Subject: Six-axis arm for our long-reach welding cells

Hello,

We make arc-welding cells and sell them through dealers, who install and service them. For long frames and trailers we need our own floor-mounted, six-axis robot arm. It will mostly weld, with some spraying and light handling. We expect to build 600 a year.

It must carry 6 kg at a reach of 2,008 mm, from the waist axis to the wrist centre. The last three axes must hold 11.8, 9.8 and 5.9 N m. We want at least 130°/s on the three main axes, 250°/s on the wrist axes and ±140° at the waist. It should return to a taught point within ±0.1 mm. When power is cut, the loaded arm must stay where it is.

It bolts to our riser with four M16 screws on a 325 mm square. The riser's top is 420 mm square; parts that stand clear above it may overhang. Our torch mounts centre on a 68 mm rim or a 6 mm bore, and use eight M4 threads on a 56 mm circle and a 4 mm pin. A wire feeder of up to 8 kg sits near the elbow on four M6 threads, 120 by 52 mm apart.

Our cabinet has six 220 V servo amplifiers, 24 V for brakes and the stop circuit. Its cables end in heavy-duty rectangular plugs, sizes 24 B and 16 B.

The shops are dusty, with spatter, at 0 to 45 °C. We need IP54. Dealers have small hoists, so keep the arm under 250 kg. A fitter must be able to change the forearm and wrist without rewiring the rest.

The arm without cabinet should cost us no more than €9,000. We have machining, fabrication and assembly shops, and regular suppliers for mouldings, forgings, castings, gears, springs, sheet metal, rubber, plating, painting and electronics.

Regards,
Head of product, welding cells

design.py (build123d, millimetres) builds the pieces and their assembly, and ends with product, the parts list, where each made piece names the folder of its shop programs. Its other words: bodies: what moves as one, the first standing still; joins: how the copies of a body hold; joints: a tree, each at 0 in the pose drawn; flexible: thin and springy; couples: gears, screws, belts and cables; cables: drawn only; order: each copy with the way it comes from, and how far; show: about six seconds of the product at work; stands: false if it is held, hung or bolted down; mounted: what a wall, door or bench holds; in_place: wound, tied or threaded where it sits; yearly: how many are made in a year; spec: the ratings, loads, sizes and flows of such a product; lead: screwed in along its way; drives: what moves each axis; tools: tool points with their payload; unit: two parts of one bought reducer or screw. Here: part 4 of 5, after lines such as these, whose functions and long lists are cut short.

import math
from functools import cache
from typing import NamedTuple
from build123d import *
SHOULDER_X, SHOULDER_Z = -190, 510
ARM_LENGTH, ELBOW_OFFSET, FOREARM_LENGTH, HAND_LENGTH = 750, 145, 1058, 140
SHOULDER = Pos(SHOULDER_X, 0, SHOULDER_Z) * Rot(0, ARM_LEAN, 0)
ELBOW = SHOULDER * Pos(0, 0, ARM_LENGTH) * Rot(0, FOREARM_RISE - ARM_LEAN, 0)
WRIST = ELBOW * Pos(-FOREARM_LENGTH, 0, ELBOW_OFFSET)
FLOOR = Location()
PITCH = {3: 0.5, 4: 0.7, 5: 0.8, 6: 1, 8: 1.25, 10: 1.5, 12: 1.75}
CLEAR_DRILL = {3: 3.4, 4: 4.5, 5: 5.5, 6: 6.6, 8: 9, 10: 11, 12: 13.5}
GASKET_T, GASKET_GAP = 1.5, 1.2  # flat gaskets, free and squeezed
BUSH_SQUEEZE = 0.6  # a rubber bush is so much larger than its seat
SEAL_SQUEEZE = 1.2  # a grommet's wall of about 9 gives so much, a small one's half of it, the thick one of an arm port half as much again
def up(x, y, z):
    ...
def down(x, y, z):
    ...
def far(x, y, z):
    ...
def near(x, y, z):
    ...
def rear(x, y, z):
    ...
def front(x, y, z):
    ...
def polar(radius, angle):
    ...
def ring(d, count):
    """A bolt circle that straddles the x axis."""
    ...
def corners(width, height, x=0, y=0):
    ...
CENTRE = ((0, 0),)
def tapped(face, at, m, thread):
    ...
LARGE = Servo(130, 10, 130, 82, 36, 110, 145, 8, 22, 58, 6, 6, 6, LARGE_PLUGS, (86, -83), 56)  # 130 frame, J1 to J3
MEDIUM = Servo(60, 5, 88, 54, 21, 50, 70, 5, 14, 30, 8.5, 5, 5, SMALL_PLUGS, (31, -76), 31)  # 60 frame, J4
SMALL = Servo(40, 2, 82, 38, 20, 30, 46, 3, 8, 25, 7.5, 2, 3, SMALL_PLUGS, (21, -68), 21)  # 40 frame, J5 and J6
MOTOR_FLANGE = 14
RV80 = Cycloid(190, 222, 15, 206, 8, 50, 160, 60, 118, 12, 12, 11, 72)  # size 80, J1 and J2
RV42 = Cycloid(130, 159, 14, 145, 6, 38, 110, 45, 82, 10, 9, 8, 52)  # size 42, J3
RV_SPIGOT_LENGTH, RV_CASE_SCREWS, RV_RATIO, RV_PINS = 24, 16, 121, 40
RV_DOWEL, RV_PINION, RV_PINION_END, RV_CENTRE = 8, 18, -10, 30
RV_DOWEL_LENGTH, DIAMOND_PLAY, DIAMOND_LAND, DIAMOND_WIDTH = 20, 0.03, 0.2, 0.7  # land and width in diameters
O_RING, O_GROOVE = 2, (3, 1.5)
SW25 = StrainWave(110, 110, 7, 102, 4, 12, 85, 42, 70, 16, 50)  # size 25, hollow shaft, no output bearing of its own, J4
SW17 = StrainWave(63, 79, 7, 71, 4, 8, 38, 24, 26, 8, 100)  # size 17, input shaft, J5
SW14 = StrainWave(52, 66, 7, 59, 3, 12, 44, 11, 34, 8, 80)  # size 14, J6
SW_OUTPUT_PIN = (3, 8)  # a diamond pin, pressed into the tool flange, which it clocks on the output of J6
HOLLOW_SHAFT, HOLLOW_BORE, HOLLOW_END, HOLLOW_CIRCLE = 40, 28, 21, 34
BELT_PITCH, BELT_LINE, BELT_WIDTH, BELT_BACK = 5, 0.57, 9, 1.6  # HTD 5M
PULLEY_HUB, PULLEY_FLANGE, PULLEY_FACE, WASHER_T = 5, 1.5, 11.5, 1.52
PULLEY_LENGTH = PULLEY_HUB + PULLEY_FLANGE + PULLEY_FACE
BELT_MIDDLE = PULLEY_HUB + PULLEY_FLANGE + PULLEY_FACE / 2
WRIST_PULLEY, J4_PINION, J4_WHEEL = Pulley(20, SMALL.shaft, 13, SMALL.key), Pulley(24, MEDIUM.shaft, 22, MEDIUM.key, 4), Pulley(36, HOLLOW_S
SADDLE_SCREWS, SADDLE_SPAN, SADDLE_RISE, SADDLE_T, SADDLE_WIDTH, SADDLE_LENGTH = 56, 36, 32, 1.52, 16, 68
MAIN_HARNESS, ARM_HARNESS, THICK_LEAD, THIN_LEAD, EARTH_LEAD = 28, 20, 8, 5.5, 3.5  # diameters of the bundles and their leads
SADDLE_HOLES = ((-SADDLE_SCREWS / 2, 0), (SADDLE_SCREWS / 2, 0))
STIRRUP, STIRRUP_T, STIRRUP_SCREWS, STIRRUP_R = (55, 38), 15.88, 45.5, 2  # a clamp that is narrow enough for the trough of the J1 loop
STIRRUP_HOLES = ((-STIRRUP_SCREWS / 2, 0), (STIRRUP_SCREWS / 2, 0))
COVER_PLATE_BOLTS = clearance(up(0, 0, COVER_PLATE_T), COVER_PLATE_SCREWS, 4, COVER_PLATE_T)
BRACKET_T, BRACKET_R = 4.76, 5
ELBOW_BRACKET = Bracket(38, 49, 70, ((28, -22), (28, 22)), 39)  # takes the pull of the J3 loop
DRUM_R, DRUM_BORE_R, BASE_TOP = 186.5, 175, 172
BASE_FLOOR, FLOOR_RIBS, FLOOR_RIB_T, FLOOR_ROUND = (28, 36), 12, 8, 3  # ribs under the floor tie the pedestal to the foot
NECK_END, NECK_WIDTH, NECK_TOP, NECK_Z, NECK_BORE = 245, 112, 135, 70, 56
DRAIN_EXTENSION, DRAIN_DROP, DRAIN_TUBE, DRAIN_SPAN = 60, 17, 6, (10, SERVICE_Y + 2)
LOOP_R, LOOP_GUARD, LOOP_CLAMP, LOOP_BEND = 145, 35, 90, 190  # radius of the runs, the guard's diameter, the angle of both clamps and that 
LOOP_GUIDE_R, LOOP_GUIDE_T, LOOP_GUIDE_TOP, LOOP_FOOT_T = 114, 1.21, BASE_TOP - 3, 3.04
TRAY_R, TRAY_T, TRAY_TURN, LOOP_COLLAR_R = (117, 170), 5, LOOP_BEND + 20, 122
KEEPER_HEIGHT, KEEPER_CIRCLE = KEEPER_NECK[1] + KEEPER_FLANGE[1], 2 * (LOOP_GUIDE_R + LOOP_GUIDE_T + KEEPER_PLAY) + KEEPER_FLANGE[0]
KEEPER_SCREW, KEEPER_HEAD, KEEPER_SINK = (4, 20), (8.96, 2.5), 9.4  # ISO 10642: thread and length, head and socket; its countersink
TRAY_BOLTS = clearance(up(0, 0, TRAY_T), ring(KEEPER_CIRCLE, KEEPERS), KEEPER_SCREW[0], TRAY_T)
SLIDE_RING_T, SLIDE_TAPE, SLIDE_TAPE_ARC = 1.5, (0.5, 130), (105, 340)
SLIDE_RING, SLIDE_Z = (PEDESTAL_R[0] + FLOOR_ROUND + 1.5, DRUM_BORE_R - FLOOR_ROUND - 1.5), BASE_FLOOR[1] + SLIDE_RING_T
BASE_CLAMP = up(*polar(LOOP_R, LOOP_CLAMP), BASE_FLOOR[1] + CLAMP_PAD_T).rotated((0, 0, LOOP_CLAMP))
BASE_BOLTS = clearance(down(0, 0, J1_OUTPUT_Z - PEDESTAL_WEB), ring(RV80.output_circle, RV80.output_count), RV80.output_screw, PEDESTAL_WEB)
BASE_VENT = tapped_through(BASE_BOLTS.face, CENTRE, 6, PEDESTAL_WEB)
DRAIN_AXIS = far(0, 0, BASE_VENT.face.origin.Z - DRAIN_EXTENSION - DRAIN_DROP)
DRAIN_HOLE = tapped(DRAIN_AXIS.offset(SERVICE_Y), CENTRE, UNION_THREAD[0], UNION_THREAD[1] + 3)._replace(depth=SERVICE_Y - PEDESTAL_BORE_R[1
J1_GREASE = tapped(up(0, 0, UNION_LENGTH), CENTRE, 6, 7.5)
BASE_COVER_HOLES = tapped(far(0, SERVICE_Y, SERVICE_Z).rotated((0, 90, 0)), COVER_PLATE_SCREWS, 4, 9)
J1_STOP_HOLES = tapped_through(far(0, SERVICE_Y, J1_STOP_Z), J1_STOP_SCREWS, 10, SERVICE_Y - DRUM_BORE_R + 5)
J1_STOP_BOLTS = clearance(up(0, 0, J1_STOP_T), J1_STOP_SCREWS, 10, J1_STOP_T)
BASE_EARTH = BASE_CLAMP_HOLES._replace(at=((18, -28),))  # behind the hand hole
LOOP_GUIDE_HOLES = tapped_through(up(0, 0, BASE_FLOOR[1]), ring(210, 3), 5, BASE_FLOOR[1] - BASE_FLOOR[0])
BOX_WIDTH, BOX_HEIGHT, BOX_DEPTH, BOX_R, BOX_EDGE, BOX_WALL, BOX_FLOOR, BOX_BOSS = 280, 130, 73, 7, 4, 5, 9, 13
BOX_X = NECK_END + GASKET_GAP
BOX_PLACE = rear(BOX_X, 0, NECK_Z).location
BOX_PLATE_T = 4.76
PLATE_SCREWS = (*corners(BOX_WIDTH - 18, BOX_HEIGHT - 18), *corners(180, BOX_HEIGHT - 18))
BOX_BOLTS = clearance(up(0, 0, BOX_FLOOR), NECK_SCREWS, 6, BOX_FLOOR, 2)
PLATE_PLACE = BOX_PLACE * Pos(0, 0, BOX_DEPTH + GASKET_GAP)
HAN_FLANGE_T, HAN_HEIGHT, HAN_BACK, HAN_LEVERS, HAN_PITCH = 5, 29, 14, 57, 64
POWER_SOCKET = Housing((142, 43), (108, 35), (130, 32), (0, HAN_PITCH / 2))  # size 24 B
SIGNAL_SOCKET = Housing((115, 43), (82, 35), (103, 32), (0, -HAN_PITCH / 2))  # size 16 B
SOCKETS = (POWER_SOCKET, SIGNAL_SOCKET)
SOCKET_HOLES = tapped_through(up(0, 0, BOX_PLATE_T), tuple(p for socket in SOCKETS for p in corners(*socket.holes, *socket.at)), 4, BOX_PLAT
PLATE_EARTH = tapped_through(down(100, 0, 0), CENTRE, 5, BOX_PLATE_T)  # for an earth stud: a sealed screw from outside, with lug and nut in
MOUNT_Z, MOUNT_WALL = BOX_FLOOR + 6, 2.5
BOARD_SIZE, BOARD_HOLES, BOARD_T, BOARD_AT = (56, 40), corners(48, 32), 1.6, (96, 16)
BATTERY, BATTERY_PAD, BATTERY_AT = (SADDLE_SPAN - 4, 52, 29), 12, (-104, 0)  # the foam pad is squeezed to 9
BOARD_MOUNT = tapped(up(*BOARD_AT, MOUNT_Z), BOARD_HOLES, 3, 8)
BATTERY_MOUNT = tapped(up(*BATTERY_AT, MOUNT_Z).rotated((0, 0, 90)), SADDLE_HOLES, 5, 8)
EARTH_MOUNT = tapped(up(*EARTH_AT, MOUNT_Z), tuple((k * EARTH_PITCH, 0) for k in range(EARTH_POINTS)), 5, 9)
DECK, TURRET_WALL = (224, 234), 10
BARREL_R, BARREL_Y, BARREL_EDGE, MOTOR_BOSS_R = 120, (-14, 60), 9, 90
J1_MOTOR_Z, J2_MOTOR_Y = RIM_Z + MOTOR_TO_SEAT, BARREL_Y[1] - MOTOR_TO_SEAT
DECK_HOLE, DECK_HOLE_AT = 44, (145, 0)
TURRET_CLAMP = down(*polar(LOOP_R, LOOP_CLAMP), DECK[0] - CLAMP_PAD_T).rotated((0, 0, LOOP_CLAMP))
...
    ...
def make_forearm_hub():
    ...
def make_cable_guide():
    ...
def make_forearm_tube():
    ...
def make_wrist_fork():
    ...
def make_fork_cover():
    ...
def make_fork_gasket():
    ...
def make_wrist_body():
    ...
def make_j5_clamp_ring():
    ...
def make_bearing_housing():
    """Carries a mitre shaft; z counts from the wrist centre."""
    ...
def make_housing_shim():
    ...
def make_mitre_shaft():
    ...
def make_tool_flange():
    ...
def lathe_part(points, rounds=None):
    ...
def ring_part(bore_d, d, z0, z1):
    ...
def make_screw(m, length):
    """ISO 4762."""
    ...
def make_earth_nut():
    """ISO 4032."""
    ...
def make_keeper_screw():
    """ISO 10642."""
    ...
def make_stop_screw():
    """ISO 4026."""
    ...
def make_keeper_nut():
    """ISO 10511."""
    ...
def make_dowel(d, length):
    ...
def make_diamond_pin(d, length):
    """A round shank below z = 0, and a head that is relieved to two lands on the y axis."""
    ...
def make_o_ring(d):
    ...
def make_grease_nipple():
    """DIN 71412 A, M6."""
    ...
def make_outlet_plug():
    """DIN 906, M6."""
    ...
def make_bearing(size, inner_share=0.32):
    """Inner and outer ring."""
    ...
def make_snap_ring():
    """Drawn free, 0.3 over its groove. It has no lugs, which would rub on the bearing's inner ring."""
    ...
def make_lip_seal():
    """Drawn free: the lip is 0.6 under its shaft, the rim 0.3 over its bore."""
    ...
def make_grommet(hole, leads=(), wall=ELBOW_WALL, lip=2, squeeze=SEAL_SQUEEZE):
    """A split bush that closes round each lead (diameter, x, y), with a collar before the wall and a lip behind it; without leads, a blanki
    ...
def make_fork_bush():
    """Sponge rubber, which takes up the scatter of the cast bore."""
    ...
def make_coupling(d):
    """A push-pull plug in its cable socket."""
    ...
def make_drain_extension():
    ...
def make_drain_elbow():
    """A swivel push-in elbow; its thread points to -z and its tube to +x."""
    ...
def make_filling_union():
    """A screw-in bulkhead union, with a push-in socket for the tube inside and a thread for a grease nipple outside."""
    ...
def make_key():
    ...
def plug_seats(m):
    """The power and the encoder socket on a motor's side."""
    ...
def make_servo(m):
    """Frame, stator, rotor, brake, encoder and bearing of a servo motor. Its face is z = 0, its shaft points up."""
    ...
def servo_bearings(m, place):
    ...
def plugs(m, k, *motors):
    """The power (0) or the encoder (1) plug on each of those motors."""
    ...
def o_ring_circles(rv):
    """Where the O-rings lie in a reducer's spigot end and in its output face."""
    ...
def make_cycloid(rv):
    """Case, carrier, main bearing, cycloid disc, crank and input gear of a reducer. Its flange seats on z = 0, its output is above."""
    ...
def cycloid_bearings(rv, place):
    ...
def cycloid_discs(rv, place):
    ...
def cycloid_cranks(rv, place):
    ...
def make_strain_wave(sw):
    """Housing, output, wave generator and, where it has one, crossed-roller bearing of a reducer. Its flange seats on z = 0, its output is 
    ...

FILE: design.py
def make_mitre_gear(hand):
    """A stock spiral mitre gear with a pinned hub, right-handed (1) or left-handed (-1); the apex of its cone is the origin."""
    m, teeth, (z0, z1) = MITRE_MODULE, MITRE_TEETH, MITRE_SPAN
    cone, pressure = m * teeth / math.sqrt(2), math.radians(20)
    toe = (cone - MITRE_FACE) / cone

    def place(height, across=0, size=1):
        return Vector((cone + height) / math.sqrt(2), across, (cone - height) / math.sqrt(2)) * size

    def involute(radius):
        angle = math.acos(min(cone * math.cos(pressure) / radius, 1))
        return math.tan(angle) - angle

    def gap(size):
        flank = []
        for height in (-1.25 * m, -0.6 * m, 0, 0.6 * m, 1.3 * m):
            half = (math.pi * m / 4 + 0.05) / cone + involute(cone + height) - involute(cone)
            flank.append(((cone + height) * math.cos(half) - cone, (cone + height) * math.sin(half)))
        sides = [[place(h, way * w, size) for h, w in flank] for way in (1, -1)]
        section = Face(Wire([*(Edge.make_spline(s) for s in sides), *(Edge.make_line(sides[0][k], sides[1][k]) for k in (0, -1))]))
        return section.rotate(Axis.Z, hand * math.degrees(math.sqrt(2) * math.tan(math.radians(MITRE_SPIRAL)) * math.log(size)))

    rim = [(p.X, p.Z) for p in (place(-1.6 * m, size=toe), place(m, size=toe), place(m), place(-2 * m))]
    with BuildPart() as gear:
        turned([(SMALL.shaft / 2, rim[0][1]), *rim, (MITRE_HUB / 2, rim[-1][1]), (MITRE_HUB / 2, z1), (SMALL.shaft / 2, z1)])
        space = loft([gap(toe - 0.05 + (1.1 - toe) * k / 4) for k in range(5)], mode=Mode.PRIVATE)
        with PolarLocations(0, teeth):
            add(space, mode=Mode.SUBTRACT)
        extrude(disc(far(0, 0, MITRE_PIN_Z), MITRE_PIN), MITRE_HUB, both=True, mode=Mode.SUBTRACT)
    return gear.part


def make_belt(first, second, centres):
    """A toothed belt round a pulley at the origin and one on the x axis; its back is drawn."""
    def loop(grow):
        a, b = first.d / 2 + grow, second.d / 2 + grow
        angle = math.degrees(math.acos((a - b) / centres))
        (xa, ya), (xb, yb) = polar(a, angle), polar(b, angle)
        with BuildSketch() as face:
            with BuildLine():
                ThreePointArc((xa, ya), (-a, 0), (xa, -ya))
                Line((xa, -ya), (centres + xb, -yb))
                ThreePointArc((centres + xb, -yb), (centres + b, 0), (centres + xb, yb))
                Line((centres + xb, yb), (xa, ya))
            make_face()
        return face.sketch

    with BuildPart() as belt:
        extrude(loop(BELT_BACK), BELT_WIDTH / 2, both=True)
        extrude(loop(0.01), BELT_WIDTH, both=True, mode=Mode.SUBTRACT)
    return belt.part


def make_panel_socket(h):
    """A bulkhead housing with its keyed insert, and a locking lever at each end."""
    length, width = h.window[0] + 11, h.flange[1]
    with BuildPart() as socket:
        extrude(plate(Plane.XY, h.flange, 4), HAN_FLANGE_T)
        extrude(plate(Plane.XY, (length, width), 5), HAN_HEIGHT)
        extrude(plate(up(0, 0, HAN_HEIGHT), (length - 9, width - 8), 3), -12, mode=Mode.SUBTRACT)
        extrude(plate(Plane.XY, (h.window[0] - 4, h.window[1] - 3), 2), -HAN_BACK)
        with BuildSketch(up(0, 0, HAN_HEIGHT - 12)):
            with GridLocations(9, 7, h.window[0] // 10, 4):
                Circle(1.25)
        extrude(amount=8)
        extrude(disc(Plane.XY, CLEAR_DRILL[4], corners(*h.holes)), HAN_FLANGE_T, mode=Mode.SUBTRACT)
        for end in (-1, 1):
            pivot, handle = end * (length / 2 - 16), end * (h.flange[0] / 2 + 6)
            extrude(disc(far(pivot, 0, 16), 7), HAN_LEVERS / 2, both=True)
            extrude(disc(far(handle, 0, 26), 9), HAN_LEVERS / 2 - 1, both=True)
            for side in (-1, 1):
                extrude(outline([(pivot - end * 6, 10), (handle, 23), (handle, 29), (pivot - end * 6, 23)], near(0, side * (HAN_LEVERS / 2 - 3.5), 0)), 1.5, both=True)
    return socket.part


def make_socket_gasket(h):
    with BuildPart() as gasket:
        with BuildSketch():
            RectangleRounded(*h.flange, 4)
            RectangleRounded(*h.window, 2, mode=Mode.SUBTRACT)
            with Locations(*corners(*h.holes)):
                Circle(CLEAR_DRILL[4] / 2, mode=Mode.SUBTRACT)
        extrude(amount=GASKET_T)
    return gasket.part


def make_battery():
    with BuildPart() as pack:
        extrude(plate(far(0, 0, BATTERY[2] / 2), (BATTERY[0], BATTERY[2]), 7), BATTERY[1] / 2, both=True)
    return pack.part


def make_battery_pad():
    with BuildPart() as pad:
        extrude(plate(Plane.XY, (BATTERY[0] - 8, BATTERY[1] - 4), 2), BATTERY_PAD)
    return pad.part


def make_harness_bush(*holes):
    """A split rubber block that a saddle squeezes round a harness, with a lip on each side of the saddle. Each hole is (diameter, x)."""
    height = SADDLE_RISE + BUSH_SQUEEZE
    with BuildPart() as bush:
        extrude(outline(corners(SADDLE_SPAN, height, 0, height / 2), Plane.XZ, {0: 2, 1: 2}), SADDLE_WIDTH / 2, both=True)
        for side in (near, far):
            face = side(0, 0, 0).offset(SADDLE_WIDTH / 2)
            extrude(plate(face.shift_origin((0, face.origin.Y, SADDLE_RISE / 2 + 1.5)), (SADDLE_SPAN + 6, SADDLE_RISE + 3), 2), 2)
        for d, x in holes:
            extrude(disc(far(x, 0, SADDLE_RISE / 2), d), SADDLE_WIDTH, both=True, mode=Mode.SUBTRACT)
    return bush.part


def make_stop_buffer():
    return ring_part(STOP_NECK - BUSH_SQUEEZE, STOP_D, 0, STOP_HEIGHT - 1)


def make_j2_buffer():
    """A steel plate with its stud, and the polyurethane that is bonded to it."""
    r, (m, length) = BUFFER_D / 2, BUFFER_STUD
    stud = lathe_part([(0, -length), (m / 2 - 0.6, -length), (m / 2, 0.6 - length), (m / 2, 0), (r, 0), (r, BUFFER_PLATE), (0, BUFFER_PLATE)])
    return stud, lathe_part([(0, BUFFER_PLATE), (r, BUFFER_PLATE), (r, BUFFER_HEIGHT), (0, BUFFER_HEIGHT)], {2: 3})


def make_slide_tape():
    (t, width), (start, end) = SLIDE_TAPE, SLIDE_TAPE_ARC
    with BuildPart() as tape:
        section = outline(corners(t, width, DRUM_BORE_R - t / 2, LOOP_GUIDE_TOP - width / 2), Plane.XZ.rotated((0, 0, start)))
        revolve(section, Axis.Z, end - start)
    return tape.part


# ================================================================ the ways of the harness
def point(place, x=0, y=0, z=0):
    return [round(v, 3) for v in (place * Pos(x, y, z)).position]


def way(place, x=0, y=0, z=1):
    return [round(v, 6) for v in (place * Pos(x, y, z)).position - place.position]


def stations(*points, across=(0.01, 1, 0.02)):
    """Planes across a harness, from (body, frame, place, heading) and its fan, if it spreads there. They follow one another without a twist."""
    planes, across = [], Vector(across)
    for body, frame, at, heading, *fan in points:
        along = Vector(way(frame, *heading)).normalized()
        across = (across - along * across.dot(along)).normalized()
        planes.append((body, Plane(point(frame, *at), across, along), fan[0] if fan else 1))
    return planes


def against(station, distance):
    """The place of a bush that lies so far past a station, and looks back along the harness."""
    plane = station[1].offset(distance)
    return Plane(plane.origin, plane.x_dir, -plane.z_dir).location


def round_pedestal(radius, angle, z, turn=1, rise=0):
    """A place in the base's drum, and a heading round it: anticlockwise if turn is 1."""
    return (*polar(radius, angle), z), (*polar(turn, angle + 90), rise)


FORWARD, UPWARD = (-1, 0, 0), (0, 0, 1)
ELBOW_SADDLE = BRACKET_SEAT.location * ELBOW_BRACKET.saddle.location
# The main harness is clamped on the base's floor and under the turret's deck. Each run moves with its own link, and the bend between them moves half
# as far as J1: either run lasts for over 180 degrees, and neither drags over a clamp. The upper run comes down from its clamp on to the tray, and slides on it.
LOWER_Z, UPPER_CLAMP_Z = (face.offset(SADDLE_RISE / 2).origin.Z for face in (BASE_CLAMP, TURRET_CLAMP))
UPPER_Z = LOOP_GUIDE_TOP + TRAY_T + LOOP_GUARD / 2
BEFORE_CLAMP, PAST_CLAMP = LOOP_CLAMP - 5, LOOP_CLAMP + 5
LOOP_RUN = [PAST_CLAMP + (LOOP_BEND - PAST_CLAMP) * k / 3 for k in range(4)]


def in_the_bend(turn):
    """A place and a heading in the J1 loop's bend, so many degrees on from the lower run."""
    radius, (along, rise) = (UPPER_Z - LOWER_Z) / 2, polar(1, turn)
    return round_pedestal(LOOP_R, LOOP_BEND + math.degrees(radius * rise / LOOP_R), LOWER_Z + radius * (1 - along), along, rise)


MAIN_IN = stations(
    *(("base", FLOOR, (x, 0, NECK_Z), FORWARD, FAN[0]) for x in (BOX_X + BOX_FLOOR + 2, BOX_X - 2)), ("base", FLOOR, (196, 0, NECK_Z - 4), FORWARD),
    *(("base", FLOOR, *round_pedestal(LOOP_R, angle, LOWER_Z)) for angle in (30, 58, BEFORE_CLAMP)), across=(0, -1, 0))
LOOP = stations(
    *(("base", FLOOR, *round_pedestal(LOOP_R, angle, LOWER_Z)) for angle in LOOP_RUN),
    *(("loop tray", FLOOR, *in_the_bend(turn)) for turn in (45, 90, 135)),
    *(("turret", FLOOR, *round_pedestal(LOOP_R, angle, UPPER_Z, -1)) for angle in reversed(LOOP_RUN[1:])),
    ("turret", FLOOR, *round_pedestal(LOOP_R, PAST_CLAMP, UPPER_CLAMP_Z, -1)), across=MAIN_IN[-1][1].x_dir)
MAIN_OUT = stations(
    *(("turret", FLOOR, *round_pedestal(LOOP_R, angle, z, -1)) for angle, z in ((BEFORE_CLAMP, UPPER_CLAMP_Z), (52, UPPER_CLAMP_Z), (12, UPPER_Z))),
    *(("turret", FLOOR, (*DECK_HOLE_AT, z), UPWARD) for z in (DECK[0] - 2, DECK[1] + 10)), across=LOOP[-1][1].x_dir)
# The arm harness bows out over the axes of J2 and J3, where bending doesn't change its length.
ARM = stations(
    ("turret", FLOOR, (DECK_HOLE_AT[0], 16, 290), (0, 0.7, 0.7)), ("turret", FLOOR, (140, 90, 316), (0, 1, 0)), ("turret", FLOOR, (96, 152, 308), (-1, 0.2, -0.15)),
    ("turret", TURRET_SADDLE.location, (0, 0, SADDLE_RISE / 2), tuple(Vector(way(TURRET_SADDLE.location.inverse(), *FORWARD)))),
    ("turret", FLOOR, (-52, 186, 346), (-0.5, 0.45, 0.75)), ("turret", FLOOR, (-112, 222, 424), (-0.65, 0.3, 0.7)),
    ("upper arm", SHOULDER, (0, 242, 0), (-0.6, 0, 0.8)), ("upper arm", SHOULDER, (0, 212, 104), (0, -0.3, 1)),
    ("upper arm", SHOULDER, (0, ARM_SADDLES[0].origin.Y + SADDLE_RISE / 2, ARM_SADDLES[0].origin.Z), UPWARD),
    ("upper arm", SHOULDER, (0, 226, 216), UPWARD), *(("upper arm", SHOULDER, tuple(ARM_PORTS[0].face.offset(out).origin), (0, -1, 0), FAN[1]) for out in (2, -ARM_PORT_WALL - 3)),
    ("upper arm", SHOULDER, (0, 134, 295), UPWARD), ("upper arm", SHOULDER, (0, 124, 495), UPWARD),
    *(("upper arm", SHOULDER, tuple(ARM_PORTS[1].face.offset(out).origin), (0, 1, 0), FAN[1]) for out in (-ARM_PORT_WALL - 3, 2)), ("upper arm", SHOULDER, (0, 218, 574), UPWARD),
    ("upper arm", SHOULDER, (0, ARM_SADDLES[1].origin.Y + SADDLE_RISE / 2, ARM_SADDLES[1].origin.Z), UPWARD),
    ("upper arm", SHOULDER, (0, 226, ARM_LENGTH), (0.15, 0.1, 1)), ("elbow", ELBOW, (42, 196, 118), (0.15, -0.7, 0.7)),
    *(("elbow", ELBOW, tuple((ELBOW_SADDLE * Pos(0, 0, SADDLE_RISE / 2)).position + (0, y, 0)), (0, -1, 0)) for y in (SADDLE_WIDTH, -SADDLE_WIDTH / 2 - 2)),
    *(("elbow", ELBOW, tuple(HARNESS_HOLE.face.offset(out).origin), (0, -1, 0), FAN[1]) for out in (2, -ELBOW_WALL - 3)))
ARM_ENTRY, ARM_EXIT, ELBOW_ENTRY = ARM[10], ARM[15], ARM[-2]
# The wrist harness runs through the hollow shaft of J4 and twists along the forearm, between its couplings and the bush in the fork.
FOREARM = stations(
    ("elbow", ELBOW, (TUBE_START + GUIDE_LENGTH + SPIGOT_LENGTH + 1, 0, ELBOW_OFFSET), FORWARD), ("forearm", ELBOW, (TUBE_START - TUBE_LENGTH, 0, ELBOW_OFFSET), FORWARD),
    *(("forearm", WRIST, (FORK_BUSH[1] + x, 0, 0), FORWARD, FAN[2]) for x in (FORK_BUSH[2] + 2, -2)))

# ================================================================ where the parts sit
J1_CASE, J1_MOTOR = J1_SEAT.face.location, down(0, 0, J1_MOTOR_Z).location
J2_CASE, J2_MOTOR = J2_SEAT.face.location, far(SHOULDER_X, J2_MOTOR_Y, SHOULDER_Z).location
J3_CASE, J3_MOTOR = ELBOW * J3_CASE_HOLES.face.location, ELBOW * far(0, J3_MOTOR_Y, 0).location
J2_CARRIER, J3_CARRIER = SHOULDER * far(0, BARREL_Y[1], 0).location, SHOULDER * far(0, J3_SEAT_Y, ARM_LENGTH).location
LARGE_MOTORS = (J1_MOTOR, J2_MOTOR, J3_MOTOR)
J4_REDUCER = ELBOW * J4_CASE_HOLES.face.location
J4_PLATE_PLACE = ELBOW * J4_MOTOR_PASSAGE.face.location
J4_MOTOR = ELBOW * front(J4_PLATE_X + J4_PLATE_T, J4_MOTOR_Y, ELBOW_OFFSET).location
J4_PULLEY = J4_REDUCER * down(0, 0, PULLEY_LENGTH - WHEEL_WEB - HOLLOW_END).location
TUBE_PLACE = ELBOW * front(TUBE_START, 0, ELBOW_OFFSET).location
GUIDE_PLACE = TUBE_PLACE * Pos(0, 0, -SPIGOT_LENGTH - 1)
J5_REDUCER = WRIST * far(0, SW17.flange_t - FORK_HALF, 0).location
J5_MOTOR, J6_MOTOR = WRIST * J5_PLATE_HOLES.face.location, WRIST * J6_PLATE_HOLES.face.location
SMALL_MOTORS = (J5_MOTOR, J6_MOTOR)
J6_REDUCER = WRIST * J6_SEAT.face.location
CROSS_AXIS, SNOUT_AXIS = WRIST * far(0, 0, 0).location, WRIST * down(0, 0, 0).location
MITRE_SHAFTS = (CROSS_AXIS * Rot(0, 0, 180 / MITRE_TEETH), SNOUT_AXIS)
WRIST_PULLEYS = (*(motor * Pos(0, 0, SMALL.shoulder) for motor in SMALL_MOTORS), WRIST * J5_SEAT.face.location, MITRE_SHAFTS[0] * Pos(0, 0, FORK_HALF))
J4_MOTOR_PULLEY = J4_MOTOR * Pos(0, 0, MEDIUM.shoulder)
CHEEKS = [WRIST * seat.face.location for seat in (J5_SEAT, IDLE_SEAT)]
COVERS = [cheek * Pos(0, 0, GASKET_GAP) for cheek in CHEEKS]
TOOL, J6_OUTPUT = (place * Rot(0, 0, TOOL_TURN) for place in (WRIST * down(0, 0, -HAND_LENGTH).location, J6_REDUCER))
LID_PLACE = LID_FACE.location
ELBOW_LIDS = [ELBOW * holes.face.offset(GASKET_GAP).location for holes in (ELBOW_LID_HOLES, SIDE_LID_HOLES)]
SOCKET_PLACES = [PLATE_PLACE * Pos(*socket.at, BOX_PLATE_T + GASKET_GAP) for socket in SOCKETS]
BASE_LID, J1_STOP = BASE_COVER_HOLES.face.offset(GASKET_GAP).location, J1_STOP_HOLES.face.location
J3_STOP, J2_BUFFERS = ELBOW * STOP_SEAT.face.location, [holes.face.location for holes in BUFFER_HOLES]
STOP_SCREW_PLACE = ELBOW * STOP_SCREW_AXIS.offset(STOP_GROOVE_D / 2 + STOP_SCREW[1]).location
UNDER_LID = Pos(0, 0, -(GASKET_T + GASKET_GAP) / 2)
BOARD_PLACE, BATTERY_PLACE = (BOX_PLACE * holes.face.location for holes in (BOARD_MOUNT, BATTERY_MOUNT))
SADDLES = (BATTERY_PLACE, TURRET_SADDLE.location, *(SHOULDER * face.location for face in ARM_SADDLES), ELBOW * COUPLING_SADDLE.location, ELBOW * ELBOW_SADDLE)
LOOP_CLAMPS = (BASE_CLAMP.location, TURRET_CLAMP.location)
TRAY = Pos(0, 0, LOOP_GUIDE_TOP) * Rot(0, 0, TRAY_TURN)
EARTH_SEATS = {name: [link * holes.face.location * Pos(*at) for at in holes.at] for name, link, holes in (
    ("Box", BOX_PLACE, EARTH_MOUNT), ("Plate", PLATE_PLACE, PLATE_EARTH), ("Base", FLOOR, BASE_EARTH), ("Turret", FLOOR, TURRET_EARTH), ("Arm", SHOULDER, ARM_EARTH))}
COUPLINGS = [ELBOW * rear(COUPLING_X, 0, SIDE_LID_AT[2] + side * COUPLING_PITCH / 2).location for side in (-1, 1)]
DRAIN_ELBOW, UNION = BASE_VENT.face.offset(DRAIN_EXTENSION).rotated((0, 0, 90)).location, DRAIN_HOLE.face.location

GROMMETS = {
    "Box grommet-1": against(MAIN_IN[0], 2), "Deck grommet-1": DECK_PASSAGE.face.location, "Elbow grommet-1": against(ELBOW_ENTRY, 2),
    "Arm grommet-1": against(ARM_ENTRY, 2), "Arm grommet-2": ARM_EXIT[1].offset(-2).location, "Blanking plug-2": ELBOW * SIGHT_HOLE.face.offset(-SIGHT_DEPTH).location,
    "J3 lead grommet-1": ELBOW * J3_LEAD_HOLE.face.location, "Blanking plug-1": ELBOW * NECK_HOLE.face.location,
    **{f"J4 lead grommet-{k}": ELBOW * hole.face.location for k, hole in enumerate(J4_LEAD_HOLES, 1)},
}
# J1 to J3 are filled with the reducers' molybdenum grease (NLGI 00), J4 and the mitre gears' room with strain wave grease (NLGI 2), until it shows at the outlet.
# In J1 it rises through the reducer and drives the air out at the top; the room round the motor's shaft stays empty, for the grease to expand.
# J2 and J3 are filled with the forearm level: their outlets then lie at three quarters of the reducer's height, and the air above them takes the expansion.
NIPPLES = [link * holes.face.location * Pos(*holes.at[0]) for link, holes in ((UNION, J1_GREASE), (FLOOR, J2_GREASE), (ELBOW, J3_GREASE), (ELBOW, J4_GREASE), (WRIST, MITRE_GREASE))]
OUTLETS = [link * holes.face.location * Pos(*holes.at[0], -0.5) for link, holes in (
    (FLOOR, SUMP_HOLE), (ELBOW, J4_OUTLET), (WRIST, MITRE_OUTLET), (FLOOR, J1_OUTLET), (FLOOR, J2_OUTLET), (ELBOW, J3_OUTLET))]


class Washer(NamedTuple):
    name: str
    bore: float
    d: float
    t: float


PLAIN_M4, PLAIN_M10, PLAIN_M12 = Washer("ISO7089 M4", 4.3, 9, 0.8), Washer("ISO7089 M10", 10.5, 20, 2), Washer("ISO7089 M12", 13, 24, 2.5)
HARD_M6, HARD_M8 = Washer("hardened washer DIN 6340, 6.4 x 17 x 3", 6.4, 17, 3), Washer("hardened washer ISO 7089 300 HV, 8.4 x 16 x 1.6", 8.4, 16, 1.6)
NYLON_M4, NYLON_M5, COPPER_M6 = Washer("NYLON M4", 4.3, 9, 0.8), Washer("NYLON M5", 5.3, 10, 1), Washer("copper sealing ring DIN 7603 A 6 x 10 x 1", 6.2, 10, 1)
EARTH_LUG = Washer("tinned ring terminal M5 for 2.5 mm2", 5.3, 10, 1)
LOCK_M5 = Washer("conical spring washer DIN 6796, 5.3 x 11 x 1.2", 5.3, 11, 1.2)  # 1.55 high when free; drawn as it sits, pressed flat
# Finish, material and grams of the washers that aren't plain
SPECIAL_WASHERS = {COPPER_M6: ("copper", "copper", 0.5), LOCK_M5: ("zinc steel", "steel", 0.7), HARD_M6: ("zinc steel", "steel", 4.6), HARD_M8: ("zinc steel", "steel", 1.8)}


class Screws(NamedTuple):
    """ISO 4762 screws of one size that go in at one step, the body that they move with, and their washer.
    All are of class 12.9 and, but for the earth screws, go in with thread locker. In cast aluminium they are tightened as class 8.8, unless a torque stands beside them."""

    m: int
    length: int
    body: str
    seats: list
    washer: Washer = None


def seats(place, at, height=0):
    return [place * Pos(x, y, height) for x, y in at]


def under_heads(link, holes):
    """Seats on the face of clearance holes, or in their counterbores."""
    return seats(link * holes.face.location, holes.at, -holes.sink[1] if holes.sink else 0)


def over(link, holes, thickness):
    """Seats on a part of that thickness, which lies on tapped holes."""
    return seats(link * holes.face.location, holes.at, thickness)


def on_lugs(name):
    """Seats on the ring terminals of an earth point."""
    return [seat * Pos(0, 0, EARTH_LUG.t) for seat in EARTH_SEATS[name]]


SCREWS = {
    "Box screw": Screws(6, 20, "base", under_heads(BOX_PLACE, BOX_BOLTS), COPPER_M6),
    "Connector plate screw": Screws(5, 16, "base", seats(PLATE_PLACE, PLATE_SCREWS, BOX_PLATE_T), NYLON_M5),
    "Socket screw": Screws(4, 12, "base", over(PLATE_PLACE, SOCKET_HOLES, GASKET_GAP + HAN_FLANGE_T), NYLON_M4),
    "Board screw": Screws(3, 8, "base", over(BOX_PLACE, BOARD_MOUNT, BOARD_T)),
    "Battery screw": Screws(5, 8, "base", over(BOX_PLACE, BATTERY_MOUNT, SADDLE_T)),
    "Earth screw": Screws(5, 10, "base", on_lugs("Box"), LOCK_M5),
    "Plate earth screw": Screws(5, 14, "base", [EARTH_SEATS["Plate"][0] * down(0, 0, -BOX_PLATE_T).location], NYLON_M5),
    "Base earth screw": Screws(5, 10, "base", on_lugs("Base"), LOCK_M5),
    "Base cover screw": Screws(4, 14, "base", under_heads(BASE_LID, COVER_PLATE_BOLTS)),
    "J1 stop screw": Screws(10, 35, "base", under_heads(J1_STOP, J1_STOP_BOLTS)),
    "Base clamp screw": Screws(5, 45, "base", seats(LOOP_CLAMPS[0], STIRRUP_HOLES, STIRRUP[1])),
    "Loop guide screw": Screws(5, 12, "base", over(FLOOR, LOOP_GUIDE_HOLES, SLIDE_RING_T + LOOP_FOOT_T)),
    "J1 output screw": Screws(12, 35, "base", under_heads(FLOOR, BASE_BOLTS)),
    "J1 case screw": Screws(8, 30, "turret", over(FLOOR, J1_CASE_HOLES, RV80.flange_t)),
    "J1 motor screw": Screws(8, 30, "turret", over(FLOOR, J1_MOTOR_HOLES, MOTOR_FLANGE)),
    "J1 gear screw": Screws(6, 25, "J1 rotor", [J1_CASE * Pos(0, 0, RV_PINION_END)]),
    "J2 case screw": Screws(8, 30, "turret", over(FLOOR, J2_CASE_HOLES, RV80.flange_t)),
    "J2 motor screw": Screws(8, 30, "turret", over(FLOOR, J2_MOTOR_HOLES, MOTOR_FLANGE)),
    "J2 gear screw": Screws(6, 25, "J2 rotor", [J2_CASE * Pos(0, 0, RV_PINION_END)]),
    "Turret plate screw": Screws(4, 12, "turret", under_heads(LID_PLACE, LID_BOLTS)),
    "Turret saddle screw": Screws(5, 10, "turret", over(FLOOR, TURRET_SADDLE_HOLES, SADDLE_T)),
    "Turret earth screw": Screws(5, 10, "turret", on_lugs("Turret"), LOCK_M5),
    "Turret clamp screw": Screws(5, 45, "turret", seats(LOOP_CLAMPS[1], STIRRUP_HOLES, STIRRUP[1])),
    "J2 output screw": Screws(12, 40, "upper arm", under_heads(SHOULDER, J2_BOLTS), PLAIN_M12),
    "J3 output screw": Screws(10, 35, "upper arm", under_heads(SHOULDER, J3_BOLTS), PLAIN_M10),
    "Arm vent screw": Screws(6, 10, "upper arm", over(SHOULDER, J2_VENT, 0) + over(SHOULDER, J3_VENT, 0), COPPER_M6),
    "Arm saddle screw": Screws(5, 10, "upper arm", [seat for holes in ARM_SADDLE_HOLES for seat in over(SHOULDER, holes, SADDLE_T)]),
    "Arm earth screw": Screws(5, 10, "upper arm", on_lugs("Arm"), LOCK_M5),
    "J3 case screw": Screws(6, 30, "elbow", over(ELBOW, J3_CASE_HOLES, RV42.flange_t)),
    "J3 motor screw": Screws(8, 30, "elbow", over(ELBOW, J3_MOTOR_HOLES, MOTOR_FLANGE)),
    "J3 gear screw": Screws(6, 25, "J3 rotor", [J3_CASE * Pos(0, 0, RV_PINION_END)]),
    "J4 case screw": Screws(4, 16, "elbow", over(ELBOW, J4_CASE_HOLES, SW25.flange_t)),
    "J4 cap screw": Screws(4, 16, "elbow", under_heads(J4_REDUCER, J4_CAP_BOLTS)),
    "Bracket screw": Screws(6, 16, "elbow", over(ELBOW, BRACKET_HOLES, BRACKET_T)),
    "Bracket saddle screw": Screws(5, 6, "elbow", seats(SADDLES[5], SADDLE_HOLES, SADDLE_T)),
    "J4 motor screw": Screws(5, 20, "elbow", over(J4_PLATE_PLACE, J4_PLATE_TAPS, MOTOR_FLANGE)),
    "J4 plate screw": Screws(4, 14, "elbow", over(ELBOW, J4_PLATE_HOLES, J4_PLATE_T), PLAIN_M4),
    "Rear cover screw": Screws(4, 14, "elbow", under_heads(ELBOW_LIDS[0], COVER_PLATE_BOLTS)),
    "Side cover screw": Screws(4, 14, "elbow", under_heads(ELBOW_LIDS[1], COVER_PLATE_BOLTS)),
    "Coupling saddle screw": Screws(5, 10, "elbow", over(ELBOW, COUPLING_SADDLE_HOLES, SADDLE_T)),
    "J4 pulley screw": Screws(3, 10, "J4 input", under_heads(J4_PULLEY, WHEEL_BOLTS)),
    "J4 shaft screw": Screws(5, 12, "J4 rotor", seats(J4_MOTOR_PULLEY, CENTRE, J4_PINION.length + WASHER_T)),
    "J4 output screw": Screws(4, 20, "forearm", under_heads(TUBE_PLACE, HUB_BOLTS)),
    "Guide screw": Screws(3, 8, "forearm", under_heads(GUIDE_PLACE, GUIDE_BOLTS)),
    "Tube screw": Screws(6, 35, "forearm", seats(TUBE_PLACE, FLANGE_BOLTS, FLANGE_SEAT), HARD_M6),  # 10 N m, 9.3 kN: 56 MPa on the casting
    "Fork screw": Screws(FORK_SCREW, 40, "forearm", seats(TUBE_PLACE, FLANGE_BOLTS, TUBE_LENGTH + FLANGE_SEAT), HARD_M8),  # 15 N m, 10 kN: 73 MPa on the casting
    "J5 case screw": Screws(4, 16, "forearm", over(WRIST, J5_CASE_HOLES, SW17.flange_t)),
    "Cross housing screw": Screws(4, 14, "forearm", under_heads(CROSS_AXIS, CARTRIDGE_BOLTS)),
    "J5 motor screw": Screws(3, 8, "forearm", under_heads(J5_MOTOR, WRIST_PLATE_BOLTS)),
    "J6 motor screw": Screws(3, 8, "forearm", under_heads(J6_MOTOR, WRIST_PLATE_BOLTS)),
    "J5 plate screw": Screws(4, 10, "forearm", over(WRIST, J5_PLATE_HOLES, PLATE_T), PLAIN_M4),
    "J6 plate screw": Screws(4, 10, "forearm", over(WRIST, J6_PLATE_HOLES, PLATE_T), PLAIN_M4),
    "Near cover screw": Screws(4, 14, "forearm", under_heads(COVERS[0], COVER_BOLTS)),
    "Far cover screw": Screws(4, 14, "forearm", under_heads(COVERS[1], COVER_BOLTS)),
    **{f"{body[0].upper()}{body[1:]} screw": Screws(3, 8, body, seats(place, CENTRE, PULLEY_LENGTH + WASHER_T))
       for body, place in zip(("J5 rotor", "J6 rotor", "J5 input", "cross shaft"), WRIST_PULLEYS)},
    "J5 output screw": Screws(4, 16, "wrist", over(WRIST, J5_BOLTS, J5_RING_T)),  # 4 N m, 5.5 kN: 66 MPa under the ring
    "Snout housing screw": Screws(4, 12, "wrist", under_heads(SNOUT_AXIS, CARTRIDGE_BOLTS)),
    "J6 case screw": Screws(3, 10, "wrist", over(WRIST, J6_CASE_HOLES, SW14.flange_t - 3.2)),
    "Tool flange screw": Screws(4, 16, "flange", under_heads(TOOL, TOOL_BOLTS)),
}


def screws(name):
    m, length, _, places, washer = SCREWS[name]
    return [seat * Pos(0, 0, washer.t if washer else 0) * make_screw(m, length) for seat in places]


def washers(name):
    washer = SCREWS[name].washer
    part = ring_part(washer.bore, washer.d, 0, washer.t)
    return [seat * part for seat in SCREWS[name].seats]


def earth_lugs(name):
    part = ring_part(EARTH_LUG.bore, EARTH_LUG.d, 0, EARTH_LUG.t)
    return [seat * part for seat in EARTH_SEATS[name]]


def o_rings(rv, case, carrier):
    """The rings at a reducer's spigot and at its output."""
    return [case * Pos(0, 0, O_GROOVE[1] / 2 - RV_SPIGOT_LENGTH - 0.1), carrier * Pos(0, 0, rv.length - O_GROOVE[1] / 2)]


if __name__ == "__main__":
    large, medium, small = make_servo(LARGE), make_servo(MEDIUM), make_servo(SMALL)
    rv80, rv42 = make_cycloid(RV80), make_cycloid(RV42)
    sw25, sw17, sw14 = make_strain_wave(SW25), make_strain_wave(SW17), make_strain_wave(SW14)
    b6900, b6807, roller, buffer = make_bearing(BEARING_6900), make_bearing(BEARING_6807), make_bearing(J4_BEARING, 0.5), make_j2_buffer()
    saddle, cover, pulley, washer, mount = make_saddle(), make_fork_cover(), make_wrist_pulley(), make_wrist_pulley_washer(), make_wrist_motor_plate()
    housing, shaft, key, nipple, outlet, blank = make_bearing_housing(), make_mitre_shaft(), make_key(), make_grease_nipple(), make_outlet_plug(), make_grommet(BLANK_HOLE)
    dowel, small_dowel, pin = make_diamond_pin(RV_DOWEL, RV_DOWEL_LENGTH), make_dowel(FLANGE_DOWEL, 16), make_dowel(MITRE_PIN, MITRE_HUB)
    lid, lid_gasket, cover_gasket, shim = make_elbow_cover(), make_elbow_gasket(), make_fork_gasket(), make_housing_shim()
    main_bush, arm_bush, arm_seal = make_harness_bush((MAIN_HARNESS, 0)), make_harness_bush((ARM_HARNESS, 0)), make_grommet(ARM_PORT_D, sealed_leads(1), ARM_PORT_WALL, 3, 1.5 * SEAL_SQUEEZE)
    stirrup, wrist_dowel = make_loop_clamp(), make_dowel(*J5_DOWEL)
    keeper, keeper_screw, keeper_nut = make_tray_keeper(), make_keeper_screw(), make_keeper_nut()
    races = [axis * Pos(0, 0, z) for axis in (CROSS_AXIS, SNOUT_AXIS) for z in (CARTRIDGE_SPAN[0], SEAT_OUT)]
    idle = CROSS_AXIS * Pos(0, 0, KNUCKLE_HALF - IDLE_SUNK - BEARING_6807[2])
    rings = o_rings(RV80, J1_CASE, J1_CASE), o_rings(RV80, J2_CASE, J2_CARRIER), o_rings(RV42, J3_CASE, J3_CARRIER)
    assembly = Compound(children=[
        FLOOR * make_base(),  # Base-1
        BOX_PLACE * UNDER_LID * make_neck_gasket(),  # Neck gasket-1
        BOX_PLACE * make_connector_box(),  # Connector box-1
        PLATE_PLACE * UNDER_LID * make_connector_gasket(),  # Connector gasket-1
        PLATE_PLACE * make_connector_plate(),  # Connector plate-1
        SOCKET_PLACES[0] * UNDER_LID * make_socket_gasket(POWER_SOCKET),  # Power socket gasket-1
        SOCKET_PLACES[1] * UNDER_LID * make_socket_gasket(SIGNAL_SOCKET),  # Socket gasket-1
        SOCKET_PLACES[0] * make_panel_socket(POWER_SOCKET),  # Power socket-1
        SOCKET_PLACES[1] * make_panel_socket(SIGNAL_SOCKET),  # Signal socket-1
        *earth_lugs("Box"),  # Box earth lug
        *earth_lugs("Plate"),  # Plate earth lug
        *earth_lugs("Base"),  # Base earth lug
        *earth_lugs("Turret"),  # Turret earth lug
        *earth_lugs("Arm"),  # Arm earth lug
        on_lugs("Plate")[0] * ring_part(LOCK_M5.bore, LOCK_M5.d, 0, LOCK_M5.t),  # Plate lock washer-1
        on_lugs("Plate")[0] * Pos(0, 0, LOCK_M5.t) * make_earth_nut(),  # Plate earth nut-1
        BOARD_PLACE * make_battery_board(),  # Battery board-1
        BATTERY_PLACE * Pos(0, 0, BOX_FLOOR - MOUNT_Z) * make_battery_pad(),  # Battery pad-1
        BATTERY_PLACE * Pos(0, 0, SADDLE_RISE - BATTERY[2]) * make_battery(),  # Battery pack-1
        *[place * main_bush for place in LOOP_CLAMPS],  # Main harness bush
        *[SADDLES[k] * arm_bush for k in (1, 2, 3, 5)],  # Arm harness bush
        SADDLES[4] * make_harness_bush(*((d - BUSH_SQUEEZE, side * COUPLING_PITCH / 2) for d, side in zip(COUPLING_D, (1, -1)))),  # Coupling bush-1
        COUPLINGS[0] * make_coupling(COUPLING_D[0]),  # Wrist coupling-1
        COUPLINGS[1] * make_coupling(COUPLING_D[1]),  # Encoder coupling-1
        *[place * saddle for place in SADDLES],  # Saddle
        Pos(0, 0, BASE_FLOOR[1]) * make_slide_ring(),  # Slide ring-1
        FLOOR * make_slide_tape(),  # Slide tape-1
        Pos(0, 0, SLIDE_Z) * make_loop_guide(),  # Loop guide-1
        Pos(0, 0, SLIDE_Z) * make_loop_guide_foot(),  # Loop guide foot-1
        Pos(0, 0, LOOP_GUIDE_TOP - LOOP_FOOT_T) * Rot(0, 0, LOOP_CLAMP) * make_loop_guide_collar(),  # Loop guide collar-1
        TRAY * make_loop_tray(),  # Loop tray-1
        *[place * keeper for place in seats(TRAY, TRAY_BOLTS.at)],  # Tray keeper
        *[place * keeper_screw for place in over(TRAY, TRAY_BOLTS, (KEEPER_HEAD[0] - KEEPER_SINK) / 2)],  # Keeper screw
        *[place * Rot(180, 0, 0) * keeper_nut for place in seats(TRAY, TRAY_BOLTS.at, -KEEPER_HEIGHT)],  # Keeper nut
        *[place * near(0, STIRRUP_T / 2, 0).location * stirrup for place in LOOP_CLAMPS],  # Loop clamp

        ELBOW * BRACKET_SEAT.location * make_elbow_bracket(),  # Elbow bracket-1
        BASE_LID * UNDER_LID * lid_gasket,  # Base gasket-1
        BASE_LID * lid,  # Base cover-1
        J1_STOP * make_j1_stop(),  # J1 stop-1
        *[place * buffer[0] for place in J2_BUFFERS],  # J2 buffer stud
        *[place * buffer[1] for place in J2_BUFFERS],  # J2 buffer
        J3_STOP * make_stop_pin(),  # Stop pin-1
        STOP_SCREW_PLACE * make_stop_screw(),  # Stop set screw-1
        J3_STOP * make_stop_buffer(),  # Stop buffer-1
        BASE_VENT.face.location * make_drain_extension(),  # Drain extension-1
        DRAIN_ELBOW * make_drain_elbow(),  # Drain elbow-1
        DRAIN_AXIS.location * ring_part(DRAIN_TUBE - 2, DRAIN_TUBE, *DRAIN_SPAN),  # Drain tube-1
        UNION * make_filling_union(),  # Filling union-1
        FLOOR * make_turret(),  # Turret-1
        LID_PLACE * make_turret_plate(),  # Turret plate-1
        SHOULDER * make_upper_arm(),  # Upper arm-1
        ELBOW * make_elbow(),  # Elbow housing-1
        *[place * UNDER_LID * lid_gasket for place in ELBOW_LIDS],  # Elbow gasket
        *[place * lid for place in ELBOW_LIDS],  # Elbow cover
        GROMMETS["Box grommet-1"] * make_grommet(NECK_BORE, sealed_leads(0), BOX_FLOOR, 0),  # Box grommet-1
        GROMMETS["Deck grommet-1"] * make_grommet(DECK_HOLE, [(MAIN_HARNESS, 0, 0)], DECK_PASSAGE.face.origin.Z - DECK[0]),  # Deck grommet-1
        *[GROMMETS[f"Arm grommet-{k}"] * arm_seal for k in (1, 2)],  # Arm grommet
        GROMMETS["Elbow grommet-1"] * make_grommet(DECK_HOLE, sealed_leads(1)),  # Elbow grommet-1
        GROMMETS["J3 lead grommet-1"] * make_grommet(LEAD_HOLE, [(THICK_LEAD, 0, -5), (THIN_LEAD, 0, 5)]),  # J3 lead grommet-1
        *[GROMMETS[f"J4 lead grommet-{k}"] * make_grommet(SMALL_LEAD_HOLE, [(THIN_LEAD, 0, 0)], squeeze=SEAL_SQUEEZE / 2) for k in (1, 2)],  # J4 lead grommet
        *[GROMMETS[f"Blanking plug-{k}"] * blank for k in (1, 2)],  # Blanking plug
        against(FOREARM[-1], -2) * make_fork_bush(),  # Fork bush-1
        *[place * nipple for place in NIPPLES],  # Grease nipple
        *[place * outlet for place in OUTLETS],  # Outlet plug
        *[place * large[0] for place in LARGE_MOTORS],  # Large motor frame
        *[place * large[1] for place in LARGE_MOTORS],  # Large motor stator
        *[place * large[2] for place in LARGE_MOTORS],  # Large motor rotor
        *[place * large[3] for place in LARGE_MOTORS],  # Large motor brake
        *[place * large[4] for place in LARGE_MOTORS],  # Large motor encoder
        *[race for place in LARGE_MOTORS for race in servo_bearings(LARGE, place)],  # Large motor bearing
        *plugs(LARGE, 0, *LARGE_MOTORS),  # Large plug
        *plugs(LARGE, 1, *LARGE_MOTORS),  # Large encoder plug
        *[place * Pos(0, 0, O_GROOVE[1] / 2) * make_o_ring(LARGE.pilot + O_RING) for place in LARGE_MOTORS],  # Motor O-ring
        *[place * rv80[0] for place in (J1_CASE, J2_CASE)],  # RV80 case
        *[place * rv80[1] for place in (J1_CASE, J2_CARRIER)],  # RV80 carrier
        *[race for place in (J1_CASE, J2_CASE) for race in cycloid_bearings(RV80, place)],  # RV80 main bearing
        *[wheel for place in (J1_CASE, J2_CARRIER) for wheel in cycloid_discs(RV80, place)],  # RV80 cycloid disc
        *[crank for place in (J1_CASE, J2_CARRIER) for crank in cycloid_cranks(RV80, place)],  # RV80 crank
        *[place * rv80[5] for place in (J1_CASE, J2_CASE)],  # RV80 input gear
        *[pair[0] * make_o_ring(o_ring_circles(RV80)[0]) for pair in rings[:2]],  # RV80 case O-ring
        *[pair[1] * make_o_ring(o_ring_circles(RV80)[1]) for pair in rings[:2]],  # RV80 output O-ring
        J3_CASE * rv42[0],  # RV42 case-1
        J3_CARRIER * rv42[1],  # RV42 carrier-1
        *cycloid_bearings(RV42, J3_CASE),  # RV42 main bearing
        *cycloid_discs(RV42, J3_CARRIER),  # RV42 cycloid disc
        *cycloid_cranks(RV42, J3_CARRIER),  # RV42 crank
        J3_CASE * rv42[5],  # RV42 input gear-1
        rings[2][0] * make_o_ring(o_ring_circles(RV42)[0]),  # RV42 case O-ring-1
        rings[2][1] * make_o_ring(o_ring_circles(RV42)[1]),  # RV42 output O-ring-1
        *[place * Pos(rv.output_circle / 2, 0, rv.length) * dowel for place, rv in ((J1_CASE, RV80), (J2_CARRIER, RV80), (J3_CARRIER, RV42))],  # Output dowel
        J4_MOTOR * medium[0],  # J4 motor frame-1
        J4_MOTOR * medium[1],  # J4 motor stator-1
        J4_MOTOR * medium[2],  # J4 motor rotor-1
        J4_MOTOR * medium[3],  # J4 motor brake-1
        J4_MOTOR * medium[4],  # J4 motor encoder-1
        *servo_bearings(MEDIUM, J4_MOTOR),  # J4 motor bearing
        J4_PLATE_PLACE * make_j4_motor_plate(),  # J4 motor plate-1
        J4_MOTOR_PULLEY * make_j4_motor_pulley(),  # J4 motor pulley-1
        J4_MOTOR_PULLEY * Pos(0, 0, J4_PINION.length) * make_j4_pulley_washer(),  # J4 pulley washer-1
        J4_PULLEY * make_j4_pulley(),  # J4 pulley-1
        J4_MOTOR_PULLEY * Pos(0, 0, BELT_MIDDLE) * make_belt(J4_PINION, J4_WHEEL, -J4_MOTOR_Y),  # J4 belt-1
        J4_REDUCER * sw25[0],  # J4 flexspline-1
        J4_REDUCER * sw25[1],  # J4 circular spline-1
        J4_REDUCER * sw25[2],  # J4 wave generator-1
        J4_REDUCER * make_bearing_sleeve(),  # Bearing sleeve-1
        J4_REDUCER * Pos(0, 0, J4_BEARING_Z) * roller[0],  # J4 bearing inner-1
        J4_REDUCER * Pos(0, 0, J4_BEARING_Z) * roller[1],  # J4 crossed-roller bearing-1
        J4_REDUCER * make_bearing_cap(),  # Bearing cap-1
        ELBOW * rear(J4_FACE, 0, ELBOW_OFFSET).location * make_lip_seal(),  # J4 seal-1
        J4_REDUCER * Pos(0, 0, SLEEVE_END) * make_hub_shim(),  # Hub shim-1
        TUBE_PLACE * make_forearm_hub(),  # Forearm hub-1
        GUIDE_PLACE * make_cable_guide(),  # Cable guide-1
        TUBE_PLACE * make_forearm_tube(),  # Forearm tube-1
        *[TUBE_PLACE * Pos(*FLANGE_DOWEL_AT[0], z - 8) * small_dowel for z in (0, TUBE_LENGTH)],  # Flange dowel
        WRIST * make_wrist_fork(),  # Wrist fork-1
        *[place * UNDER_LID * cover_gasket for place in COVERS],  # Fork gasket
        *[place * cover for place in COVERS],  # Fork cover
        *[place * small[0] for place in SMALL_MOTORS],  # Wrist motor frame
        *[place * small[1] for place in SMALL_MOTORS],  # Wrist motor stator
        *[place * small[2] for place in SMALL_MOTORS],  # Wrist motor rotor
        *[place * small[3] for place in SMALL_MOTORS],  # Wrist motor brake
        *[place * small[4] for place in SMALL_MOTORS],  # Wrist motor encoder
        *[race for place in SMALL_MOTORS for race in servo_bearings(SMALL, place)],  # Wrist motor bearing
        *[*plugs(MEDIUM, 0, J4_MOTOR), *plugs(SMALL, 0, *SMALL_MOTORS)],  # Small plug
        *[*plugs(MEDIUM, 1, J4_MOTOR), *plugs(SMALL, 1, *SMALL_MOTORS)],  # Small encoder plug
        *[place * mount for place in SMALL_MOTORS],  # Wrist motor plate
        *[place * pulley for place in WRIST_PULLEYS],  # Wrist pulley
        *[place * Pos(0, 0, PULLEY_LENGTH) * washer for place in WRIST_PULLEYS],  # Wrist pulley washer
        CHEEKS[0] * Pos(0, 0, BELT_MIDDLE) * make_belt(WRIST_PULLEY, WRIST_PULLEY, J5_MOTOR_X),  # J5 belt-1
        CHEEKS[1] * Pos(0, 0, BELT_MIDDLE) * make_belt(WRIST_PULLEY, WRIST_PULLEY, J6_MOTOR_X),  # J6 belt-1
        J5_REDUCER * sw17[0],  # J5 circular spline-1
        J5_REDUCER * sw17[1],  # J5 flexspline-1
        J5_REDUCER * sw17[2],  # J5 wave generator-1
        J5_REDUCER * sw17[3],  # J5 crossed-roller bearing-1
        WRIST * make_wrist_body(),  # Wrist body-1
        *[J5_REDUCER * Pos(*at, SW17.length - J5_DOWEL[1] / 2) * wrist_dowel for at in J5_DOWELS_AT],  # J5 dowel
        WRIST * J5_BOLTS.face.location * make_j5_clamp_ring(),  # J5 clamp ring-1
        idle * b6807[0],  # Idle bearing inner-1
        idle * b6807[1],  # Idle bearing outer-1
        idle * Pos(0, 0, BEARING_6807[2]) * make_snap_ring(),  # Snap ring-1
        *[axis * housing for axis in (CROSS_AXIS, SNOUT_AXIS)],  # Bearing housing
        *[axis * Pos(0, 0, SHIM_SEAT) * shim for axis in (CROSS_AXIS, SNOUT_AXIS)],  # Housing shim
        *[place * b6900[0] for place in races],  # Shaft bearing inner
        *[place * b6900[1] for place in races],  # Shaft bearing outer
        *[place * shaft for place in MITRE_SHAFTS],  # Mitre shaft
        MITRE_SHAFTS[0] * make_mitre_gear(1),  # Mitre gear-1
        MITRE_SHAFTS[1] * make_mitre_gear(-1),  # Left mitre gear-1
        *[place * far(0, -MITRE_HUB / 2, MITRE_PIN_Z).location * pin for place in MITRE_SHAFTS],  # Mitre pin
        *[place * key for place in MITRE_SHAFTS],  # Key
        J6_REDUCER * sw14[0],  # J6 circular spline-1
        J6_OUTPUT * sw14[1],  # J6 flexspline-1
        J6_OUTPUT * Pos(*TOOL_DOWEL.at[0], SW14.length) * Rot(180, 0, 0) * make_diamond_pin(*SW_OUTPUT_PIN),  # Tool dowel-1
        J6_REDUCER * sw14[2],  # J6 wave generator-1
        J6_REDUCER * sw14[3],  # J6 crossed-roller bearing-1
        TOOL * make_tool_flange(),  # Tool flange-1
        *screws("Box screw"),  # Box screw
        *screws("Connector plate screw"),  # Connector plate screw
        *screws("Socket screw"),  # Socket screw
        *screws("Board screw"),  # Board screw
        *screws("Battery screw"),  # Battery screw
        *screws("Earth screw"),  # Earth screw
        *screws("Plate earth screw"),  # Plate earth screw
        *screws("Base earth screw"),  # Base earth screw
        *screws("Base cover screw"),  # Base cover screw
        *screws("J1 stop screw"),  # J1 stop screw
        *screws("Base clamp screw"),  # Base clamp screw
        *screws("Loop guide screw"),  # Loop guide screw
        *screws("J1 output screw"),  # J1 output screw
        *screws("J1 case screw"),  # J1 case screw
        *screws("J1 motor screw"),  # J1 motor screw
        *screws("J1 gear screw"),  # J1 gear screw
        *screws("J2 case screw"),  # J2 case screw
        *screws("J2 motor screw"),  # J2 motor screw
        *screws("J2 gear screw"),  # J2 gear screw
        *screws("Turret plate screw"),  # Turret plate screw
        *screws("Turret saddle screw"),  # Turret saddle screw
        *screws("Turret earth screw"),  # Turret earth screw
        *screws("Turret clamp screw"),  # Turret clamp screw
        *screws("J2 output screw"),  # J2 output screw
        *screws("J3 output screw"),  # J3 output screw
        *screws("Arm vent screw"),  # Arm vent screw
        *screws("Arm saddle screw"),  # Arm saddle screw
        *screws("Arm earth screw"),  # Arm earth screw
        *screws("J3 case screw"),  # J3 case screw
        *screws("J3 motor screw"),  # J3 motor screw
        *screws("J3 gear screw"),  # J3 gear screw
        *screws("J4 case screw"),  # J4 case screw
        *screws("J4 cap screw"),  # J4 cap screw
        *screws("Bracket screw"),  # Bracket screw
        *screws("Bracket saddle screw"),  # Bracket saddle screw
        *screws("J4 motor screw"),  # J4 motor screw
        *screws("J4 plate screw"),  # J4 plate screw
        *screws("Rear cover screw"),  # Rear cover screw
        *screws("Side cover screw"),  # Side cover screw
        *screws("Coupling saddle screw"),  # Coupling saddle screw
        *screws("J4 pulley screw"),  # J4 pulley screw
        *screws("J4 shaft screw"),  # J4 shaft screw
        *screws("J4 output screw"),  # J4 output screw
        *screws("Guide screw"),  # Guide screw
        *screws("Tube screw"),  # Tube screw
        *screws("Fork screw"),  # Fork screw
        *screws("J5 case screw"),  # J5 case screw
        *screws("Cross housing screw"),  # Cross housing screw
        *screws("J5 motor screw"),  # J5 motor screw
        *screws("J6 motor screw"),  # J6 motor screw
        *screws("J5 plate screw"),  # J5 plate screw
        *screws("J6 plate screw"),  # J6 plate screw
        *screws("Near cover screw"),  # Near cover screw
        *screws("Far cover screw"),  # Far cover screw
        *screws("J5 output screw"),  # J5 output screw
        *screws("Snout housing screw"),  # Snout housing screw
        *screws("J6 case screw"),  # J6 case screw
        *screws("Tool flange screw"),  # Tool flange screw
        *screws("J5 rotor screw"),  # J5 rotor screw
        *screws("J6 rotor screw"),  # J6 rotor screw
        *screws("J5 input screw"),  # J5 input screw
        *screws("Cross shaft screw"),  # Cross shaft screw
        *washers("Box screw"),  # Box washer
        *washers("Connector plate screw"),  # Connector plate washer
        *washers("Socket screw"),  # Socket washer
        *washers("Earth screw"),  # Earth washer
        *washers("Plate earth screw"),  # Plate earth washer
        *washers("Base earth screw"),  # Base earth washer
        *washers("Turret earth screw"),  # Turret earth washer
        *washers("Arm earth screw"),  # Arm earth washer
        *washers("J2 output screw"),  # J2 output washer
        *washers("J3 output screw"),  # J3 output washer
        *washers("Arm vent screw"),  # Arm vent washer
        *washers("J4 plate screw"),  # J4 plate washer
        *washers("Tube screw"),  # Tube washer
        *washers("Fork screw"),  # Fork washer
        *washers("J5 plate screw"),  # J5 plate washer
        *washers("J6 plate screw"),  # J6 plate washer
    ])


# ================================================================ the product
def copies(name, *numbers):
    return [f"{name}-{k}" for k in numbers or (1,)]


def each(*names, k=1):
    return [f"{name}-{k}" for name in names]


def screw_copies(name):
    return copies(name, *range(1, len(SCREWS[name].seats) + 1))


def washer_copies(name):
    return [copy.replace("screw", "washer") for copy in screw_copies(name)] if SCREWS[name].washer else []


def female(holes):
    """The threads of a pattern of tapped holes."""
    place = holes.face.location
    return [{"male": False, "d": holes.tap, "pitch": PITCH[holes.tap], "from": point(place, x, y), "to": point(place, x, y, -holes.thread)} for x, y in holes.at]


def made(folder, material, finish, *threads):
    return {"folder": folder, "material": material, "finish": finish, **({"threads": [t for holes in threads for t in female(holes)]} if threads else {})}


def bought(name, finish, material, grams, threads=()):
    return {"bought": name, "finish": finish, "material": material, "grams": grams, **({"threads": list(threads)} if threads else {})}


def servo_pieces(name, m, label, grams):
    sockets = [{"male": True, "d": plug.thread, "pitch": plug.pitch, "from": point(s.location), "to": point(s.location, z=plug.thread_length)} for s, plug in zip(plug_seats(m), m.plugs)]
    flange = female(tapped(Plane.XY, ring(m.circle, 4), m.screw, 7)) if m is SMALL else []
    shaft = female(tapped(up(0, 0, m.shaft_length), CENTRE, m.end_screw, m.end_screw * 2.6))
    parts = (("frame", "#262626 paint", "aluminium", 0.32, sockets + flange), ("stator", "copper", "steel", 0.31, ()), ("rotor", "steel", "steel", 0.21, shaft),
             ("brake", "zinc steel", "steel", 0.12, ()), ("encoder", "green plastic", "plastic", 0.02, ()), ("bearing", "steel", "steel", 0.01, ()))
    return {f"{name} {part}": bought(label, finish, material, round(grams * share), threads) for part, finish, material, share, threads in parts}


def plug_piece(plug, label, grams):
    return bought(label, "#262626 paint", "aluminium", grams, [{"male": False, "d": plug.thread, "pitch": plug.pitch, "from": [0, 0, 0], "to": [0, 0, plug.thread_length + 1]}])


def stud(m, length):
    """The thread of a bought part that screws in along -z."""
    return [{"male": True, "d": m, "pitch": PITCH[m], "from": [0, 0, 0], "to": [0, 0, -length]}]
